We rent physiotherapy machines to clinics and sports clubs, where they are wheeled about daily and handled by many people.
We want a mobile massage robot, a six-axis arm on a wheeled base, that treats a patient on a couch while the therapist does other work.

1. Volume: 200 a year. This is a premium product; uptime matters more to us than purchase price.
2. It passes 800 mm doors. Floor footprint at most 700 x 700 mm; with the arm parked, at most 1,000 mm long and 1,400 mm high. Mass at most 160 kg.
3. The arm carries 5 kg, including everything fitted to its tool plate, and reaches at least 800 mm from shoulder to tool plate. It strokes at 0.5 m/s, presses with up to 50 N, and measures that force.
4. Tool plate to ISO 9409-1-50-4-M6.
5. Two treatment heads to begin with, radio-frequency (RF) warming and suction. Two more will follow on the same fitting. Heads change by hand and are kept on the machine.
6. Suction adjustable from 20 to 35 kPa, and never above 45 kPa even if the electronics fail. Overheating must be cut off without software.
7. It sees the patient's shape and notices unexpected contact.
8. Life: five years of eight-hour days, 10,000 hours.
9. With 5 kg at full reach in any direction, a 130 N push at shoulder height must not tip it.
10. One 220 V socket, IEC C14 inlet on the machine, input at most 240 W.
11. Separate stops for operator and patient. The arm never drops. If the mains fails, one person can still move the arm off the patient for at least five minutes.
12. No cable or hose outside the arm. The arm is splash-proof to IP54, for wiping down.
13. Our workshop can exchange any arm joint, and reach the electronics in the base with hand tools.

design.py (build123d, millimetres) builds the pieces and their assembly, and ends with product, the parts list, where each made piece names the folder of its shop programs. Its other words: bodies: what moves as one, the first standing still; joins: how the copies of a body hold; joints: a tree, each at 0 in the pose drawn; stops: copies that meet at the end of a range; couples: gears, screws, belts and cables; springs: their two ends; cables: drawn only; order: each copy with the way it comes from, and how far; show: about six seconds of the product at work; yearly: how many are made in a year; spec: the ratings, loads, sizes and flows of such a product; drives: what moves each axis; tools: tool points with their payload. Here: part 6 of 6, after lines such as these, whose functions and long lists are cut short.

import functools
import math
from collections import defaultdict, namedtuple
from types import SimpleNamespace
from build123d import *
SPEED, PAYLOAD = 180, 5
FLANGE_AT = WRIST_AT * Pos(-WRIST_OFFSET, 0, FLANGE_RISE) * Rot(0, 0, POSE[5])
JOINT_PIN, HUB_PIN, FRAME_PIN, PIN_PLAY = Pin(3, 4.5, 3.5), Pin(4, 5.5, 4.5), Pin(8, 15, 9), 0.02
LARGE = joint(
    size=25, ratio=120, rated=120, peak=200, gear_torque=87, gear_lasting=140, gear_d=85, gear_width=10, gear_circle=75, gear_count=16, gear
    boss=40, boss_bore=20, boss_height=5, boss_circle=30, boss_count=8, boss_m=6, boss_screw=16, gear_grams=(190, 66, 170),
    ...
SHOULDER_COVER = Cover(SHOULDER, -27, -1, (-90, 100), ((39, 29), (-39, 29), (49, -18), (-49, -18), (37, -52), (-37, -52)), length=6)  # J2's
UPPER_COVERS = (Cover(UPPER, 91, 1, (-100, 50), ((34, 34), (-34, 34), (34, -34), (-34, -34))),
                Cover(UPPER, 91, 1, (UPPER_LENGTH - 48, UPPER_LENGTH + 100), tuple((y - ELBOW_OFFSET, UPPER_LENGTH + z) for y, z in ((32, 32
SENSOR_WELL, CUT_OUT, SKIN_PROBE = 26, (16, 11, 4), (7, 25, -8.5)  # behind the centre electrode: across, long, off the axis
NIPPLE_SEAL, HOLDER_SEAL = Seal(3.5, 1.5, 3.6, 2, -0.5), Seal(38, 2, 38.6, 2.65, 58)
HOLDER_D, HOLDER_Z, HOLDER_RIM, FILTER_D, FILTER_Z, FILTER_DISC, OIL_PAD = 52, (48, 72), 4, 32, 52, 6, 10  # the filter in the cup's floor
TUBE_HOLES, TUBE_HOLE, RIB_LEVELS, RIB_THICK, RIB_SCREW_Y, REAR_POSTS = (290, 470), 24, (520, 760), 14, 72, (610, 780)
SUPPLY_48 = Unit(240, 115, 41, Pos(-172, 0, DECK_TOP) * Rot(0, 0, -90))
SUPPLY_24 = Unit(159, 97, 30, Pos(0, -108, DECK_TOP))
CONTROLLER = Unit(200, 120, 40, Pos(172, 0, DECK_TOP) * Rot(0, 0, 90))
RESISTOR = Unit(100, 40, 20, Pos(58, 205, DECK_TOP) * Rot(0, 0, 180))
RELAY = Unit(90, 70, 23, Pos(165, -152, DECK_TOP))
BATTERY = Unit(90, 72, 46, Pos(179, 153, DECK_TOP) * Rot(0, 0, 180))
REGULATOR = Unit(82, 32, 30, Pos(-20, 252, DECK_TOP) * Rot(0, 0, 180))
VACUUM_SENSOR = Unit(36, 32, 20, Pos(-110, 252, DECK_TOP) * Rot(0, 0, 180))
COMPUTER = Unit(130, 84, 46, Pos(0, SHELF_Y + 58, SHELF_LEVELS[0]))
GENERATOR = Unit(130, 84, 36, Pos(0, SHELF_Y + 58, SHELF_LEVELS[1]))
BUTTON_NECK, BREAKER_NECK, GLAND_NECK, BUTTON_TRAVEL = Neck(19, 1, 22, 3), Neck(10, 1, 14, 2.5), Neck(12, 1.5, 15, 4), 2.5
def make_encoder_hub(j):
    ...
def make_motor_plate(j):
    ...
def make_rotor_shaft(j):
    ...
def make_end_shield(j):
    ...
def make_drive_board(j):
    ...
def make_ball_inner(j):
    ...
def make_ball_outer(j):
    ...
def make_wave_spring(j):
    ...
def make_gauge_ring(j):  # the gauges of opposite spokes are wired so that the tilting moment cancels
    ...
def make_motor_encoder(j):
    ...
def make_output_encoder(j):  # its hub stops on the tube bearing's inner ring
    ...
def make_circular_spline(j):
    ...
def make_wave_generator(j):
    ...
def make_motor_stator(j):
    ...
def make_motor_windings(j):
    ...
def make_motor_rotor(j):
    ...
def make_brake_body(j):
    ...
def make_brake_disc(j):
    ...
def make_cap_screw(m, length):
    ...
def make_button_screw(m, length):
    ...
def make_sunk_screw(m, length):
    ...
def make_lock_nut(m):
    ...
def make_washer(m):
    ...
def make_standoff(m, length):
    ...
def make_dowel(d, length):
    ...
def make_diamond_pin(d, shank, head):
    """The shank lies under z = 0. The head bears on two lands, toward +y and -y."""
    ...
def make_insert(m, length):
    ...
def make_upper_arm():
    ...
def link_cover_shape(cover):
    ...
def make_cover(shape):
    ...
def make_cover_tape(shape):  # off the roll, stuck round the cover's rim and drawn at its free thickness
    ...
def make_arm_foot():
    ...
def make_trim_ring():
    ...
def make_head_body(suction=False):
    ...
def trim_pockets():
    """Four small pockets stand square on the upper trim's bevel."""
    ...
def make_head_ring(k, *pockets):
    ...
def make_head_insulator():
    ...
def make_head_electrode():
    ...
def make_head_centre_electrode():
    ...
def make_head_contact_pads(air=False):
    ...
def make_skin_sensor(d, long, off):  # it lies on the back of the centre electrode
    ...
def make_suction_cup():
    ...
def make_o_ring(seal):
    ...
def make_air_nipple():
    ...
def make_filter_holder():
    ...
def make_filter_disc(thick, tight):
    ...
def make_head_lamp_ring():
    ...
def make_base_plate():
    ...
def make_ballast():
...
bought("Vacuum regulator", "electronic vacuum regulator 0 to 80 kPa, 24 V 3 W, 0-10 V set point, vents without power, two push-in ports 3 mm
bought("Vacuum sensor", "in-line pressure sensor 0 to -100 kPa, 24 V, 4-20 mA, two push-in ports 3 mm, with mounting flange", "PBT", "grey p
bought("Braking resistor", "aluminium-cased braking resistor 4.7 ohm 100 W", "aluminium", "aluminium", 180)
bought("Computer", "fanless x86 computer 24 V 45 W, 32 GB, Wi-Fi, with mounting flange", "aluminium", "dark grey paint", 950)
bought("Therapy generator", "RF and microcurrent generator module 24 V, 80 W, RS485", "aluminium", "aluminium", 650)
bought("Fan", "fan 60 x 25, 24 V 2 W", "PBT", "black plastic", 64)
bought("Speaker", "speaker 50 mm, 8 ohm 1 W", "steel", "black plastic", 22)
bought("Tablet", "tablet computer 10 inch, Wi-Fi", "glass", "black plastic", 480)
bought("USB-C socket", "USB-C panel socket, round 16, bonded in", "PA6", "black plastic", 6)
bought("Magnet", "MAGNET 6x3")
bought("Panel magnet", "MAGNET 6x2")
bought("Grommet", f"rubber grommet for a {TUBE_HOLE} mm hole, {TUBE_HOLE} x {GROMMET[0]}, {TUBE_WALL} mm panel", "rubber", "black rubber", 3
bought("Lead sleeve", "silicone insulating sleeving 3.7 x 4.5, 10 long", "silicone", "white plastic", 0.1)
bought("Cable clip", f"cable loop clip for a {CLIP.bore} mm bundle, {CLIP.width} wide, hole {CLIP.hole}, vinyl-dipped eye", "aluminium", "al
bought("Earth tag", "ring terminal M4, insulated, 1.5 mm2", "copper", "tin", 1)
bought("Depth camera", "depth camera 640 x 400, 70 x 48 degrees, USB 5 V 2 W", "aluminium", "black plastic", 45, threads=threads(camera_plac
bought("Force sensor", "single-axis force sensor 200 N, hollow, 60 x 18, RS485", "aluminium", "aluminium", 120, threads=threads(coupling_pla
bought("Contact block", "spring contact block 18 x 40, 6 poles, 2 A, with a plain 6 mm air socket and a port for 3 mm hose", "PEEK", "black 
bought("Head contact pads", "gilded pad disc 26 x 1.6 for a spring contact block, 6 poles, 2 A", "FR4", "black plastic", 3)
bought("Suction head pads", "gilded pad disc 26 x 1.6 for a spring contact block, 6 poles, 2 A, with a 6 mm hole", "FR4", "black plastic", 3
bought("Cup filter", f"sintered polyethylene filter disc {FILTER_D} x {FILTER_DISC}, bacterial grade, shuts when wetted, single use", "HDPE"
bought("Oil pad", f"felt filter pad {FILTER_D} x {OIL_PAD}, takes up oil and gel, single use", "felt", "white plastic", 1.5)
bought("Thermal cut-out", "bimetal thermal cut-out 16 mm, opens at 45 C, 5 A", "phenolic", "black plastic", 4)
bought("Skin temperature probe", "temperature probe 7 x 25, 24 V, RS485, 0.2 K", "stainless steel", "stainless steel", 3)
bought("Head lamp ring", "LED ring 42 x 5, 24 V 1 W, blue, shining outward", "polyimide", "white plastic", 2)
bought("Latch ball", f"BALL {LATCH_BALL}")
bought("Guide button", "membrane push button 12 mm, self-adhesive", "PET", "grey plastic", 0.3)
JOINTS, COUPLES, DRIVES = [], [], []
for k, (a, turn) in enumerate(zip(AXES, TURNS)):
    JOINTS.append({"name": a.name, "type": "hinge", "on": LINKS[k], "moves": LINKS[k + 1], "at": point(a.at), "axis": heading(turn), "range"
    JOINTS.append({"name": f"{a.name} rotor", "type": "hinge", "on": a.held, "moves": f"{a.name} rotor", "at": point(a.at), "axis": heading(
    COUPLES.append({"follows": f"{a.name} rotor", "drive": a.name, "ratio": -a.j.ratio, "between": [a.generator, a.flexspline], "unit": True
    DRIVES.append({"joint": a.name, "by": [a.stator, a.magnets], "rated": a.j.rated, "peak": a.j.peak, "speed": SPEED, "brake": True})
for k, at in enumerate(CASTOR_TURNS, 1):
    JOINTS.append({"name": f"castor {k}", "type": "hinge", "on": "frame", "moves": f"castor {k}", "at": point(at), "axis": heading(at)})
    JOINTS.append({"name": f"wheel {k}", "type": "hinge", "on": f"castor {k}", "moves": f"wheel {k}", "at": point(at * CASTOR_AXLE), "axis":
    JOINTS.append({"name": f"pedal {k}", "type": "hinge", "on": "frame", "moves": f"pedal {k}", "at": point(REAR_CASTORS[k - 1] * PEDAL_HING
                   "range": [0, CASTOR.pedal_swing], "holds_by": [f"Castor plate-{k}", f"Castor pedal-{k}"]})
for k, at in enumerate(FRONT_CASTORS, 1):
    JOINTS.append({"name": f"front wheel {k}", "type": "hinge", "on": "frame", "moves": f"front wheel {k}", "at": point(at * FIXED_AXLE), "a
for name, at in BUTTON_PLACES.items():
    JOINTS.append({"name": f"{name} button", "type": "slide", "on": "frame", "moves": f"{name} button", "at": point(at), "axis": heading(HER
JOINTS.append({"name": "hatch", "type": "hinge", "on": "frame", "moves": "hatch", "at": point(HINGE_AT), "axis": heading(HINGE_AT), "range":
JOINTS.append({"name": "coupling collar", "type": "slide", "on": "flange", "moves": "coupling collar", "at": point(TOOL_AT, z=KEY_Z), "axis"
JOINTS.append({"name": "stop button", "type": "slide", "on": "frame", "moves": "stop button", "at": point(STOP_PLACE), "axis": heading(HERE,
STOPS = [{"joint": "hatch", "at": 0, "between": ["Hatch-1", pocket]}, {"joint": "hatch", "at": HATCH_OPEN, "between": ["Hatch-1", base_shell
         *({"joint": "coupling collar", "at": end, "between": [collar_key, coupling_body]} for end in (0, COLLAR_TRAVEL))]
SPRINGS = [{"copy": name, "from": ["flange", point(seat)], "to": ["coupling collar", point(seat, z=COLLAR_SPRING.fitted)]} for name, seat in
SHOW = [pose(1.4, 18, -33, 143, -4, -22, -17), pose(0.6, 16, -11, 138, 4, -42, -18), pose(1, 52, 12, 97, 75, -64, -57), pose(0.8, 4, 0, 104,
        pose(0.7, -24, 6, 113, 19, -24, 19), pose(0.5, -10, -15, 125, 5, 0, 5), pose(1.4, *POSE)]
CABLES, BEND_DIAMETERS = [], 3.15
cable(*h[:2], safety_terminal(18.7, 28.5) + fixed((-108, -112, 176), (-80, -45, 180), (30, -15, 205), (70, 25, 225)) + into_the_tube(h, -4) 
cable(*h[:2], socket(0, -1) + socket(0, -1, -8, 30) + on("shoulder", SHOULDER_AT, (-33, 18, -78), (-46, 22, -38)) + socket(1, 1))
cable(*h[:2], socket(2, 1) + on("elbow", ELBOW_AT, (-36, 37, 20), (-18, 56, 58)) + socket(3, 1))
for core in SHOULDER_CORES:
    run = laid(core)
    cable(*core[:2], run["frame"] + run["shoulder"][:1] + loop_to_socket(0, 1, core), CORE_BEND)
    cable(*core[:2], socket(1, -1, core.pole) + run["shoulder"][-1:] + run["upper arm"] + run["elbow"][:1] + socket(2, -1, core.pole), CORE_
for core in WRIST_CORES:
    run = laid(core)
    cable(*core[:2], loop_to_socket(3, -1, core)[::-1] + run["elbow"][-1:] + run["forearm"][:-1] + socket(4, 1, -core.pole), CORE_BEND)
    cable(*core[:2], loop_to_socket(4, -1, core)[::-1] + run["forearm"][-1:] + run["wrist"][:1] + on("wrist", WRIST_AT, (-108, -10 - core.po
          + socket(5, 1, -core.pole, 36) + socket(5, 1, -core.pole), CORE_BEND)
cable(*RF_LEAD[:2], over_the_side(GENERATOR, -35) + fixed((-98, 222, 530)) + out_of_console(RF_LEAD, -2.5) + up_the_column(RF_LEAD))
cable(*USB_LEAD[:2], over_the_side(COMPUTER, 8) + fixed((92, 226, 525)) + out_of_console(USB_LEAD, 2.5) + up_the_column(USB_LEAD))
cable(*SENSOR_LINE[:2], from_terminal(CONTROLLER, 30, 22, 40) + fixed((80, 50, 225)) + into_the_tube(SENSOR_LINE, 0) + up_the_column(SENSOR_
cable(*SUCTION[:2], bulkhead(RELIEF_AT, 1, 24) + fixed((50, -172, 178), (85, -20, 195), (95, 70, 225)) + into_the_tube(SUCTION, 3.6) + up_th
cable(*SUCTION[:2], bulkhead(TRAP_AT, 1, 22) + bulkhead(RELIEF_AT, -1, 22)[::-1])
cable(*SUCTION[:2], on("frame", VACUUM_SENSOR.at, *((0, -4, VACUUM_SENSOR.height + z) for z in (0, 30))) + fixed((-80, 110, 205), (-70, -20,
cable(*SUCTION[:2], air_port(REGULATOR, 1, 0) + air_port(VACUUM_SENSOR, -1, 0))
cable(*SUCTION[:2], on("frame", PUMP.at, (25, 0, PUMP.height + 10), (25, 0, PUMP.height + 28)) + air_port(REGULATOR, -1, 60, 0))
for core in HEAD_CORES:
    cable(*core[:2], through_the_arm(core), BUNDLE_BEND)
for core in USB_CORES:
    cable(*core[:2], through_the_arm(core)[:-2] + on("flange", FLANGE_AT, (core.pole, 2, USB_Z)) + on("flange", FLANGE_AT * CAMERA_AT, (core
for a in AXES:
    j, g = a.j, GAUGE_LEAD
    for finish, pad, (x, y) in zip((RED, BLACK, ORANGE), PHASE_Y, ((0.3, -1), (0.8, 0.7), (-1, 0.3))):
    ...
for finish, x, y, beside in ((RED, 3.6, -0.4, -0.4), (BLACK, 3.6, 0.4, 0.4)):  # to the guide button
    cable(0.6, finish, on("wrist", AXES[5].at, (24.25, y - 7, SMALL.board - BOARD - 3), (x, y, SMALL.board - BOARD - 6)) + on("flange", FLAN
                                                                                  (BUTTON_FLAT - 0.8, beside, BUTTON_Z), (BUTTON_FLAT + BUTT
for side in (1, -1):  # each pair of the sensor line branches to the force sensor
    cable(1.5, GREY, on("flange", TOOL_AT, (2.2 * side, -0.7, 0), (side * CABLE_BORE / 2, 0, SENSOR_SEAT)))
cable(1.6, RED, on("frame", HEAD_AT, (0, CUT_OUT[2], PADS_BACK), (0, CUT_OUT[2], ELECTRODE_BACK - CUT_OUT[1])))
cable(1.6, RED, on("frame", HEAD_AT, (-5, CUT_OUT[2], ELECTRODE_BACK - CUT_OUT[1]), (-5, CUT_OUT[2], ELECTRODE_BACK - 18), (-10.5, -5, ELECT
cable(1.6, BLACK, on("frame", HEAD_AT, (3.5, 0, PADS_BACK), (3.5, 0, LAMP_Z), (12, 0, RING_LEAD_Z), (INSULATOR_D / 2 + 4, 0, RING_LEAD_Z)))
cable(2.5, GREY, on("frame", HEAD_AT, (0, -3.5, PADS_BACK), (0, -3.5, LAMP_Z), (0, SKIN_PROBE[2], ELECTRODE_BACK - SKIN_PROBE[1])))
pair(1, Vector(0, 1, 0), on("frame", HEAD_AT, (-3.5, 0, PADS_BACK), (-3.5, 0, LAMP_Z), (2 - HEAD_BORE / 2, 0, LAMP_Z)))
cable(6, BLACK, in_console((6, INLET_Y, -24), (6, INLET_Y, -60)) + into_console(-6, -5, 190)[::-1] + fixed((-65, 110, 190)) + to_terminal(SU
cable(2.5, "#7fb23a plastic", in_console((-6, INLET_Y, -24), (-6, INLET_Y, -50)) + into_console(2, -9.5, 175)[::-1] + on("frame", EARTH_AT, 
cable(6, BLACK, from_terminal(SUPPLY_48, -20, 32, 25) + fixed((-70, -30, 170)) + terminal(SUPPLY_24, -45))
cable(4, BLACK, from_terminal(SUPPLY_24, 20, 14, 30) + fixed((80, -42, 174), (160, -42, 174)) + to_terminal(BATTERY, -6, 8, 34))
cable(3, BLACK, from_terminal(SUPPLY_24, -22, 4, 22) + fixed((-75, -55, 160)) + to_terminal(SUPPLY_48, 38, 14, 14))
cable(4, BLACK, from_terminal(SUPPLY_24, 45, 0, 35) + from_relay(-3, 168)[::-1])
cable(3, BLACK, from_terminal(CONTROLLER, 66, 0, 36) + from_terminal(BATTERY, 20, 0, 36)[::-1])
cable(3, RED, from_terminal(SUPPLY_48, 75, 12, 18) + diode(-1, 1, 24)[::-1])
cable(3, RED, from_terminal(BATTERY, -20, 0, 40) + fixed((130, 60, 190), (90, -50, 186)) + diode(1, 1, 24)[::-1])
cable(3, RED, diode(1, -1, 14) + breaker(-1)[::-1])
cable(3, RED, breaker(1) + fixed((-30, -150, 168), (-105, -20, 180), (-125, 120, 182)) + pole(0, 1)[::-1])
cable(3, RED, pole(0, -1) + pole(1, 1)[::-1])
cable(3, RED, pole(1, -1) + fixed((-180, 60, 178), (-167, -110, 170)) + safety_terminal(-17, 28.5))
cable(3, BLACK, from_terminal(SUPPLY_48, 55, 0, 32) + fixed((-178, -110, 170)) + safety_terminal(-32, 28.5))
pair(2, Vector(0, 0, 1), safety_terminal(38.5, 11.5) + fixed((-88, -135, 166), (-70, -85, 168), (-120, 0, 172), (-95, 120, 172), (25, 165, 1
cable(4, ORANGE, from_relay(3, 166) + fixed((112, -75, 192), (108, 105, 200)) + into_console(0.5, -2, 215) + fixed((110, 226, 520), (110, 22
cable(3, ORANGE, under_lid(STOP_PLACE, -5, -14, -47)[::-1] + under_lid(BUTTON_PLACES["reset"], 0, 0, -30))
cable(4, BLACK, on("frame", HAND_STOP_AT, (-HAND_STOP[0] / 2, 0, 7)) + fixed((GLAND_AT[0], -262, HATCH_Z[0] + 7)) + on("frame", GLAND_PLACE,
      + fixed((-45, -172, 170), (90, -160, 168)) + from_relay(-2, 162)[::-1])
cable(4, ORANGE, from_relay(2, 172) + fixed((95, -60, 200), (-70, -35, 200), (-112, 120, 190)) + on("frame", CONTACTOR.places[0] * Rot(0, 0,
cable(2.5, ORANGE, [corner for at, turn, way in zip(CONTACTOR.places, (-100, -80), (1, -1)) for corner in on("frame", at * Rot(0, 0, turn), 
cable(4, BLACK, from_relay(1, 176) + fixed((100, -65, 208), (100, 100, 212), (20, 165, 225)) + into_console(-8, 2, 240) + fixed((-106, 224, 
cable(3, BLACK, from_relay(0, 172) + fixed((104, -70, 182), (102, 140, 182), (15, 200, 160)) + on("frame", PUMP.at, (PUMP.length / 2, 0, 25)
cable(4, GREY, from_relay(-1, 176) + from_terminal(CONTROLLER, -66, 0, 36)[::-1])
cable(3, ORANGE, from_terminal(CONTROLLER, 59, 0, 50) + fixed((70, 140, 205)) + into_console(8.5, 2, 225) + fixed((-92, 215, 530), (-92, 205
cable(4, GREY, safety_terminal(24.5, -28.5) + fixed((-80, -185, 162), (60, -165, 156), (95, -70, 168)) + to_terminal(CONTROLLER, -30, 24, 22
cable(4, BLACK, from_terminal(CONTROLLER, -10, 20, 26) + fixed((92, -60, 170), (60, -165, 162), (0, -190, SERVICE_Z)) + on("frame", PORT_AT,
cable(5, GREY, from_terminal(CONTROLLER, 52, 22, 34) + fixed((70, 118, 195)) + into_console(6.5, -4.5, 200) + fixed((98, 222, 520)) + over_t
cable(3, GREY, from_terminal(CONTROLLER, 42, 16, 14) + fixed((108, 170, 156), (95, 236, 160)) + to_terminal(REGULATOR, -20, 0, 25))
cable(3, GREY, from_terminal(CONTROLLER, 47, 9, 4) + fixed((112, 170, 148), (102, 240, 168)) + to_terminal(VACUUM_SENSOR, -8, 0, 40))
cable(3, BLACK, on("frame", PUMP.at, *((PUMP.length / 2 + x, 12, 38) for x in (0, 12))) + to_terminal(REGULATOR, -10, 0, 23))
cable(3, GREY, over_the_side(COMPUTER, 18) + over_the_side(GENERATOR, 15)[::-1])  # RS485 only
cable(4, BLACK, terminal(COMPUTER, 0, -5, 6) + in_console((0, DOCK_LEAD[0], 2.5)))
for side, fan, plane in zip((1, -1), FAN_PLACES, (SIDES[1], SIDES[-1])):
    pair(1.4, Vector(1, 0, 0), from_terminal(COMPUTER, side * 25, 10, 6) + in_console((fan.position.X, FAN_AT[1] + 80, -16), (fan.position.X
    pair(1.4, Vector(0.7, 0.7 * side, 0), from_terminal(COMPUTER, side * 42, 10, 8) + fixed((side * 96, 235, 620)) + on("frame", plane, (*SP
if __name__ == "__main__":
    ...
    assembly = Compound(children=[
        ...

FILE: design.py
        *[at * piece for piece in [make_gauge_ring(LARGE)] for at in PLACES["Strain gauge ring 25"]],  # Strain gauge ring 25
        *[at * piece for piece in [make_circular_spline(LARGE)] for at in PLACES["Circular spline 25"]],  # Circular spline 25
        *[at * piece for piece in [make_rotor_shaft(LARGE)] for at in PLACES["Rotor shaft 25"]],  # Rotor shaft 25
        *[at * piece for piece in [make_motor_rotor(LARGE)] for at in PLACES["Motor rotor 25"]],  # Motor rotor 25
        *[at * piece for piece in [make_ball_inner(LARGE)] for at in PLACES["Rotor bearing 6805 inner ring"]],  # Rotor bearing 6805 inner ring
        *[at * piece for piece in [make_ball_outer(LARGE)] for at in PLACES["Rotor bearing 6805 outer ring"]],  # Rotor bearing 6805 outer ring
        *[at * piece for piece in [make_wave_spring(LARGE)] for at in PLACES["Wave spring 25"]],  # Wave spring 25
        *[at * piece for piece in [make_motor_plate(LARGE)] for at in PLACES["Motor plate 25"]],  # Motor plate 25
        *[at * piece for piece in [make_wave_generator(LARGE)] for at in PLACES["Wave generator 25"]],  # Wave generator 25
        *[at * piece for piece in [make_cap_screw(4, 20)] for at in PLACES["Joint screw M4x20, thread lock"]],  # Joint screw M4x20, thread lock
        *[at * piece for piece in [make_motor_stator(LARGE)] for at in PLACES["Motor stator 25"]],  # Motor stator 25
        *[at * piece for piece in [make_motor_windings(LARGE)] for at in PLACES["Motor windings 25"]],  # Motor windings 25
        *[at * piece for piece in [make_end_shield(LARGE)] for at in PLACES["End shield 25"]],  # End shield 25
        *[at * piece for piece in [make_brake_body(LARGE)] for at in PLACES["Brake body 25"]],  # Brake body 25
        *[at * piece for piece in [make_brake_disc(LARGE)] for at in PLACES["Brake disc 25"]],  # Brake disc 25
        *[at * piece for piece in [make_encoder_hub(LARGE)] for at in PLACES["Encoder hub 25"]],  # Encoder hub 25
        *[at * piece for piece in [make_motor_encoder(LARGE)] for at in PLACES["Motor encoder ring 25"]],  # Motor encoder ring 25
        *[at * piece for piece in [make_output_encoder(LARGE)] for at in PLACES["Output encoder ring 25"]],  # Output encoder ring 25
        *[at * piece for piece in [make_drive_board(LARGE)] for at in PLACES["Drive board 25"]],  # Drive board 25
        *[at * piece for piece in [make_cover(link_cover_shape(SHOULDER_COVER))] for at in PLACES["Shoulder cover"]],  # Shoulder cover
        *[at * piece for piece in [make_cover_tape(link_cover_shape(SHOULDER_COVER))] for at in PLACES["Shoulder cover tape"]],  # Shoulder cover tape
        *[at * piece for piece in [make_arm_foot()] for at in PLACES["Arm foot"]],  # Arm foot
        *[at * piece for piece in [make_column_cap()] for at in PLACES["Column cap"]],  # Column cap
        *[at * piece for piece in [make_trim_ring()] for at in PLACES["Trim ring"]],  # Trim ring
        *[at * piece for piece in [make_upper_arm()] for at in PLACES["Upper arm"]],  # Upper arm
        *[at * piece for piece in [make_cover(link_cover_shape(UPPER_COVERS[0]))] for at in PLACES["Upper arm shoulder cap"]],  # Upper arm shoulder cap
        *[at * piece for piece in [make_cover_tape(link_cover_shape(UPPER_COVERS[0]))] for at in PLACES["Upper arm shoulder cap tape"]],  # Upper arm shoulder cap tape
        *[at * piece for piece in [make_cover(link_cover_shape(UPPER_COVERS[1]))] for at in PLACES["Upper arm elbow cap"]],  # Upper arm elbow cap
        *[at * piece for piece in [make_cover_tape(link_cover_shape(UPPER_COVERS[1]))] for at in PLACES["Upper arm elbow cap tape"]],  # Upper arm elbow cap tape
        *[at * piece for piece in [make_frame_foot()] for at in PLACES["Frame foot"]],  # Frame foot
        *[at * piece for piece in [make_frame_tube()] for at in PLACES["Frame tube"]],  # Frame tube
        *[at * piece for piece in [make_gusset()] for at in PLACES["Gusset"]],  # Gusset
        *[at * piece for piece in [make_arm_plate()] for at in PLACES["Arm plate"]],  # Arm plate
        *[at * piece for piece in [make_handle_post()] for at in PLACES["Handle post"]],  # Handle post
        *[at * piece for piece in [make_dowel(8, 24)] for at in PLACES["Dowel pin 8x24"]],  # Dowel pin 8x24
        *[at * piece for piece in [make_diamond_pin(*FRAME_PIN)] for at in PLACES["Diamond pin 8x24"]],  # Diamond pin 8x24
        *[at * piece for piece in [make_base_plate()] for at in PLACES["Base plate"]],  # Base plate
        *[at * piece for piece in [make_castor_plate()] for at in PLACES["Castor plate"]],  # Castor plate
        *[at * piece for piece in [make_castor_fork()] for at in PLACES["Castor fork"]],  # Castor fork
        *[at * piece for piece in [make_castor_wheel(CASTOR_AXLE)] for at in PLACES["Castor wheel"]],  # Castor wheel
        *[at * piece for piece in [make_castor_pedal()] for at in PLACES["Castor pedal"]],  # Castor pedal
        *[at * piece for piece in [make_fixed_castor()] for at in PLACES["Fixed castor bracket"]],  # Fixed castor bracket
        *[at * piece for piece in [make_castor_wheel(FIXED_AXLE)] for at in PLACES["Fixed castor wheel"]],  # Fixed castor wheel
        *[at * piece for piece in [make_cap_screw(6, 12)] for at in PLACES["Cap screw M6x12, thread lock"]],  # Cap screw M6x12, thread lock
        *[at * piece for piece in [make_ballast()] for at in PLACES["Ballast plate"]],  # Ballast plate
        *[at * piece for piece in [make_cap_screw(10, 65)] for at in PLACES["Cap screw M10x65, thread lock"]],  # Cap screw M10x65, thread lock
        *[at * piece for piece in [make_cap_screw(10, 30)] for at in PLACES["Cap screw M10x30, thread lock"]],  # Cap screw M10x30, thread lock
        *[at * piece for piece in [make_unit(SUPPLY_48)] for at in PLACES["Power supply 48 V"]],  # Power supply 48 V
        *[at * piece for piece in [make_cap_screw(4, 10)] for at in PLACES["Cap screw M4x10"]],  # Cap screw M4x10
        *[at * piece for piece in [make_unit(SUPPLY_24)] for at in PLACES["Power supply 24 V"]],  # Power supply 24 V
        *[at * piece for piece in [make_unit(CONTROLLER, 18)] for at in PLACES["Arm controller"]],  # Arm controller
        *[at * piece for piece in [make_vacuum_pump()] for at in PLACES["Vacuum pump"]],  # Vacuum pump
        *[at * piece for piece in [make_unit(RESISTOR, 9)] for at in PLACES["Braking resistor"]],  # Braking resistor
        *[at * piece for piece in [make_unit(RELAY)] for at in PLACES["Safety relay"]],  # Safety relay
        *[at * piece for piece in [make_unit(BATTERY)] for at in PLACES["Release battery"]],  # Release battery
        *[at * piece for piece in [make_unit(REGULATOR)] for at in PLACES["Vacuum regulator"]],  # Vacuum regulator
        *[at * piece for piece in [make_unit(VACUUM_SENSOR)] for at in PLACES["Vacuum sensor"]],  # Vacuum sensor
        *[at * piece for piece in [make_diode_module()] for at in PLACES["Diode module"]],  # Diode module
        *[at * piece for piece in [make_contactor()] for at in PLACES["Contactor"]],  # Contactor
        *[at * piece for piece in [make_arm_connector()] for at in PLACES["Arm connector"]],  # Arm connector
        *[at * piece for piece in [make_cap_screw(3, 10)] for at in PLACES["Cap screw M3x10, thread lock"]],  # Cap screw M3x10, thread lock
        *[at * piece for piece in [make_safety_board()] for at in PLACES["Safety board"]],  # Safety board
        *[at * piece for piece in [make_earth_tag()] for at in PLACES["Earth tag"]],  # Earth tag
        *[at * piece for piece in [make_button_screw(4, 8)] for at in PLACES["Button screw M4x8"]],  # Button screw M4x8
        *[at * piece for piece in [make_grommet()] for at in PLACES["Grommet"]],  # Grommet
        *[at * piece for piece in [make_standoff(4, 35)] for at in PLACES["Standoff M4x35"]],  # Standoff M4x35
        *[at * piece for piece in [make_hatch_pocket()] for at in PLACES["Hatch pocket"]],  # Hatch pocket
        *[at * piece for piece in [make_usb_socket()] for at in PLACES["USB-C socket"]],  # USB-C socket
        *[at * piece for piece in [make_breaker()] for at in PLACES["Circuit breaker"]],  # Circuit breaker
        *[at * piece for piece in [make_panel_nut(BREAKER_NECK)] for at in PLACES["Circuit breaker nut"]],  # Circuit breaker nut
        *[at * piece for piece in [make_suction_trap()] for at in PLACES["Suction trap"]],  # Suction trap
        *[at * piece for piece in [make_relief_valve()] for at in PLACES["Vacuum relief valve"]],  # Vacuum relief valve
        *[at * piece for piece in [make_panel_nut(GLAND_NECK)] for at in PLACES["Gland nut"]],  # Gland nut
        *[at * piece for piece in [make_cord_gland()] for at in PLACES["Cord gland"]],  # Cord gland
        *[at * piece for piece in [make_magnet()] for at in PLACES["Magnet"]],  # Magnet
        *[at * piece for piece in [make_hatch()] for at in PLACES["Hatch"]],  # Hatch
        *[at * piece for piece in [make_dowel(3, 20)] for at in PLACES["Dowel pin 3x20"]],  # Dowel pin 3x20
        *[at * piece for piece in [make_base_shell(-1)] for at in PLACES["Base shell"]],  # Base shell
        *[at * piece for piece in [make_base_shell(1)] for at in PLACES["Rear base shell"]],  # Rear base shell
        *[at * piece for piece in [make_shell_block(-1)] for at in PLACES["Left shell block"]],  # Left shell block
        *[at * piece for piece in [make_shell_block(1)] for at in PLACES["Right shell block"]],  # Right shell block
        *[at * piece for piece in [make_shell_rib(-1)] for at in PLACES["Left shell rib"]],  # Left shell rib
        *[at * piece for piece in [make_shell_rib(1)] for at in PLACES["Right shell rib"]],  # Right shell rib
        *[at * piece for piece in [make_toe_well(-1)] for at in PLACES["Left toe well"]],  # Left toe well
        *[at * piece for piece in [make_toe_well(1)] for at in PLACES["Right toe well"]],  # Right toe well
        *[at * piece for piece in [make_rear_shell_block()] for at in PLACES["Rear shell block"]],  # Rear shell block
        *[at * piece for piece in [make_skirt(-1)] for at in PLACES["Skirt"]],  # Skirt
        *[at * piece for piece in [make_skirt(1)] for at in PLACES["Rear skirt"]],  # Rear skirt
        *[at * piece for piece in [make_button_screw(4, 10)] for at in PLACES["Button screw M4x10"]],  # Button screw M4x10
        *[at * piece for piece in [make_cap_screw(4, 16)] for at in PLACES["Cap screw M4x16"]],  # Cap screw M4x16
        *[at * piece for piece in [make_column_front()] for at in PLACES["Column front"]],  # Column front
        *[at * piece for piece in [make_column_rib(RIB_LEVELS[0])] for at in PLACES["Lower column rib"]],  # Lower column rib
        *[at * piece for piece in [make_column_rib(RIB_LEVELS[1])] for at in PLACES["Upper column rib"]],  # Upper column rib
        *[at * piece for piece in [make_cap_screw(8, 35)] for at in PLACES["Cap screw M8x35, thread lock"]],  # Cap screw M8x35, thread lock
        *[at * piece for piece in [make_column_rear()] for at in PLACES["Column rear"]],  # Column rear
        *[at * piece for piece in [make_console_floor()] for at in PLACES["Console floor"]],  # Console floor
        *[at * piece for piece in [make_insert(4, 8)] for at in PLACES["Insert M4x8"]],  # Insert M4x8
        *[at * piece for piece in [make_cheek()] for at in PLACES["Console cheek"]],  # Console cheek
        *[at * piece for piece in [make_insert(3, 4)] for at in PLACES["Insert M3x4"]],  # Insert M3x4
        *[at * piece for piece in [make_magnet(2)] for at in PLACES["Panel magnet"]],  # Panel magnet
        *[at * piece for piece in [make_bead()] for at in PLACES["Seam bead"]],  # Seam bead
        *[at * piece for piece in [make_console_lid()] for at in PLACES["Console lid"]],  # Console lid
        *[at * piece for piece in [make_stop_body()] for at in PLACES["Emergency stop body"]],  # Emergency stop body
        *[at * piece for piece in [make_stop_head()] for at in PLACES["Emergency stop head"]],  # Emergency stop head
        *[at * piece for piece in [make_stop_nut()] for at in PLACES["Emergency stop nut"]],  # Emergency stop nut
        *[at * piece for piece in [make_stop_contacts()] for at in PLACES["Emergency stop contacts"]],  # Emergency stop contacts
        *[at * piece for piece in [make_button_body()] for at in PLACES["Push button body"]],  # Push button body
        *[at * piece for piece in [make_push_button()] for at in PLACES["Push button"]],  # Push button
        *[at * piece for piece in [make_panel_nut(BUTTON_NECK)] for at in PLACES["Push button nut"]],  # Push button nut

        *[at * piece for piece in [make_button_body(guarded=True)] for at in PLACES["Release button body"]],  # Release button body
        *[at * piece for piece in [make_push_button()] for at in PLACES["Release button"]],  # Release button
        *[at * piece for piece in [make_panel_nut(BUTTON_NECK)] for at in PLACES["Release button nut"]],  # Release button nut
        *[at * piece for piece in [make_handle_bar()] for at in PLACES["Handle bar"]],  # Handle bar
        *[at * piece for piece in [make_sunk_screw(6, 16)] for at in PLACES["Countersunk screw M6x16, nylon patch"]],  # Countersunk screw M6x16, nylon patch
        *[at * piece for piece in [make_standoff(4, 40)] for at in PLACES["Standoff M4x40"]],  # Standoff M4x40
        *[at * piece for piece in [make_shelf()] for at in PLACES["Shelf"]],  # Shelf
        *[at * piece for piece in [make_unit(COMPUTER, 12)] for at in PLACES["Computer"]],  # Computer
        *[at * piece for piece in [make_button_screw(4, 12)] for at in PLACES["Button screw M4x12"]],  # Button screw M4x12
        *[at * piece for piece in [make_lock_nut(4)] for at in PLACES["Lock nut M4"]],  # Lock nut M4
        *[at * piece for piece in [make_unit(GENERATOR, 12)] for at in PLACES["Therapy generator"]],  # Therapy generator
        *[at * piece for piece in [make_console_back()] for at in PLACES["Console back"]],  # Console back
        *[at * piece for piece in [make_fan()] for at in PLACES["Fan"]],  # Fan
        *[at * piece for piece in [make_button_screw(4, 35)] for at in PLACES["Button screw M4x35"]],  # Button screw M4x35
        *[at * piece for piece in [make_insert(3, 3)] for at in PLACES["Insert M3x3"]],  # Insert M3x3
        *[at * piece for piece in [make_mains_inlet()] for at in PLACES["Mains inlet"]],  # Mains inlet
        *[at * piece for piece in [make_mains_rocker()] for at in PLACES["Mains switch rocker"]],  # Mains switch rocker
        *[at * piece for piece in [make_sunk_screw(3, 8)] for at in PLACES["Countersunk screw M3x8"]],  # Countersunk screw M3x8
        *[at * piece for piece in [make_tablet_dock()] for at in PLACES["Tablet dock"]],  # Tablet dock
        *[at * piece for piece in [make_handle()] for at in PLACES["Handle"]],  # Handle
        *[at * piece for piece in [make_washer(6)] for at in PLACES["Washer M6"]],  # Washer M6
        *[at * piece for piece in [make_side_panel(-1)] for at in PLACES["Left side panel"]],  # Left side panel
        *[at * piece for piece in [make_speaker()] for at in PLACES["Speaker"]],  # Speaker
        *[at * piece for piece in [make_button_screw(3, 6)] for at in PLACES["Button screw M3x6"]],  # Button screw M3x6
        *[at * piece for piece in [make_side_panel(1)] for at in PLACES["Right side panel"]],  # Right side panel
        *[at * piece for piece in [make_tablet()] for at in PLACES["Tablet"]],  # Tablet
        *[at * piece for piece in [make_head_body()] for at in PLACES["Head body"]],  # Head body
        *[at * piece for piece in [make_dowel(2, 6)] for at in PLACES["Dowel pin 2x6"]],  # Dowel pin 2x6
        *[at * piece for piece in [make_head_contact_pads()] for at in PLACES["Head contact pads"]],  # Head contact pads
        *[at * piece for piece in [make_head_lamp_ring()] for at in PLACES["Head lamp ring"]],  # Head lamp ring
        *[at * piece for piece in [make_head_ring(0)] for at in PLACES["Head light ring"]],  # Head light ring
        *[at * piece for piece in [make_head_ring(1, trim_pockets())] for at in PLACES["Head upper trim"]],  # Head upper trim
        *[at * piece for piece in [make_head_ring(2)] for at in PLACES["Head waist"]],  # Head waist
        *[at * piece for piece in [make_head_ring(3)] for at in PLACES["Head lower trim"]],  # Head lower trim
        *[at * piece for piece in [make_head_insulator()] for at in PLACES["Head insulator"]],  # Head insulator
        *[at * piece for piece in [make_head_electrode()] for at in PLACES["Head electrode"]],  # Head electrode
        *[at * piece for piece in [make_head_centre_electrode()] for at in PLACES["Head centre electrode"]],  # Head centre electrode
        *[at * piece for piece in [make_skin_sensor(*CUT_OUT)] for at in PLACES["Thermal cut-out"]],  # Thermal cut-out
        *[at * piece for piece in [make_skin_sensor(*SKIN_PROBE)] for at in PLACES["Skin temperature probe"]],  # Skin temperature probe
        *[at * piece for piece in [make_head_contact_pads(air=True)] for at in PLACES["Suction head pads"]],  # Suction head pads
        *[at * piece for piece in [make_suction_cup()] for at in PLACES["Suction cup"]],  # Suction cup
        *[at * piece for piece in [make_head_body(suction=True)] for at in PLACES["Suction head body"]],  # Suction head body
        *[at * piece for piece in [make_air_nipple()] for at in PLACES["Air nipple"]],  # Air nipple
        *[at * piece for piece in [make_o_ring(NIPPLE_SEAL)] for at in PLACES["O-ring 3.5x1.5, NBR"]],  # O-ring 3.5x1.5, NBR
        *[at * piece for piece in [make_filter_holder()] for at in PLACES["Filter holder"]],  # Filter holder
        *[at * piece for piece in [make_o_ring(HOLDER_SEAL)] for at in PLACES["O-ring 38x2, NBR"]],  # O-ring 38x2, NBR
        *[at * piece for piece in [make_filter_disc(FILTER_DISC, 0.08)] for at in PLACES["Cup filter"]],  # Cup filter
        *[at * piece for piece in [make_filter_disc(OIL_PAD, 0.5)] for at in PLACES["Oil pad"]],  # Oil pad
        *[at * piece for piece in [make_hand_stop()] for at in PLACES["Patient's hand stop"]],  # Patient's hand stop
    ])


product = {
    "name": "Mobile massage robot with a six-axis arm",
    "yearly": 200,
    "pieces": PIECES,
    "bodies": BODIES,
    "joins": JOINS,
    "joints": JOINTS,
    "stops": STOPS,
    "springs": SPRINGS,
    "couples": COUPLES,
    "drives": DRIVES,
    "tools": [{"on": "Tool flange-1", "at": point(FLANGE_AT), "payload_kg": PAYLOAD}],
    "cables": CABLES,
    "order": ORDER,
    "show": SHOW,
    "spec": {"size": [600, None, None], "grams": 140000, "volts": 220, "watts": 240, "mates": [["Tool flange-1", "PCD 50"]]},
}
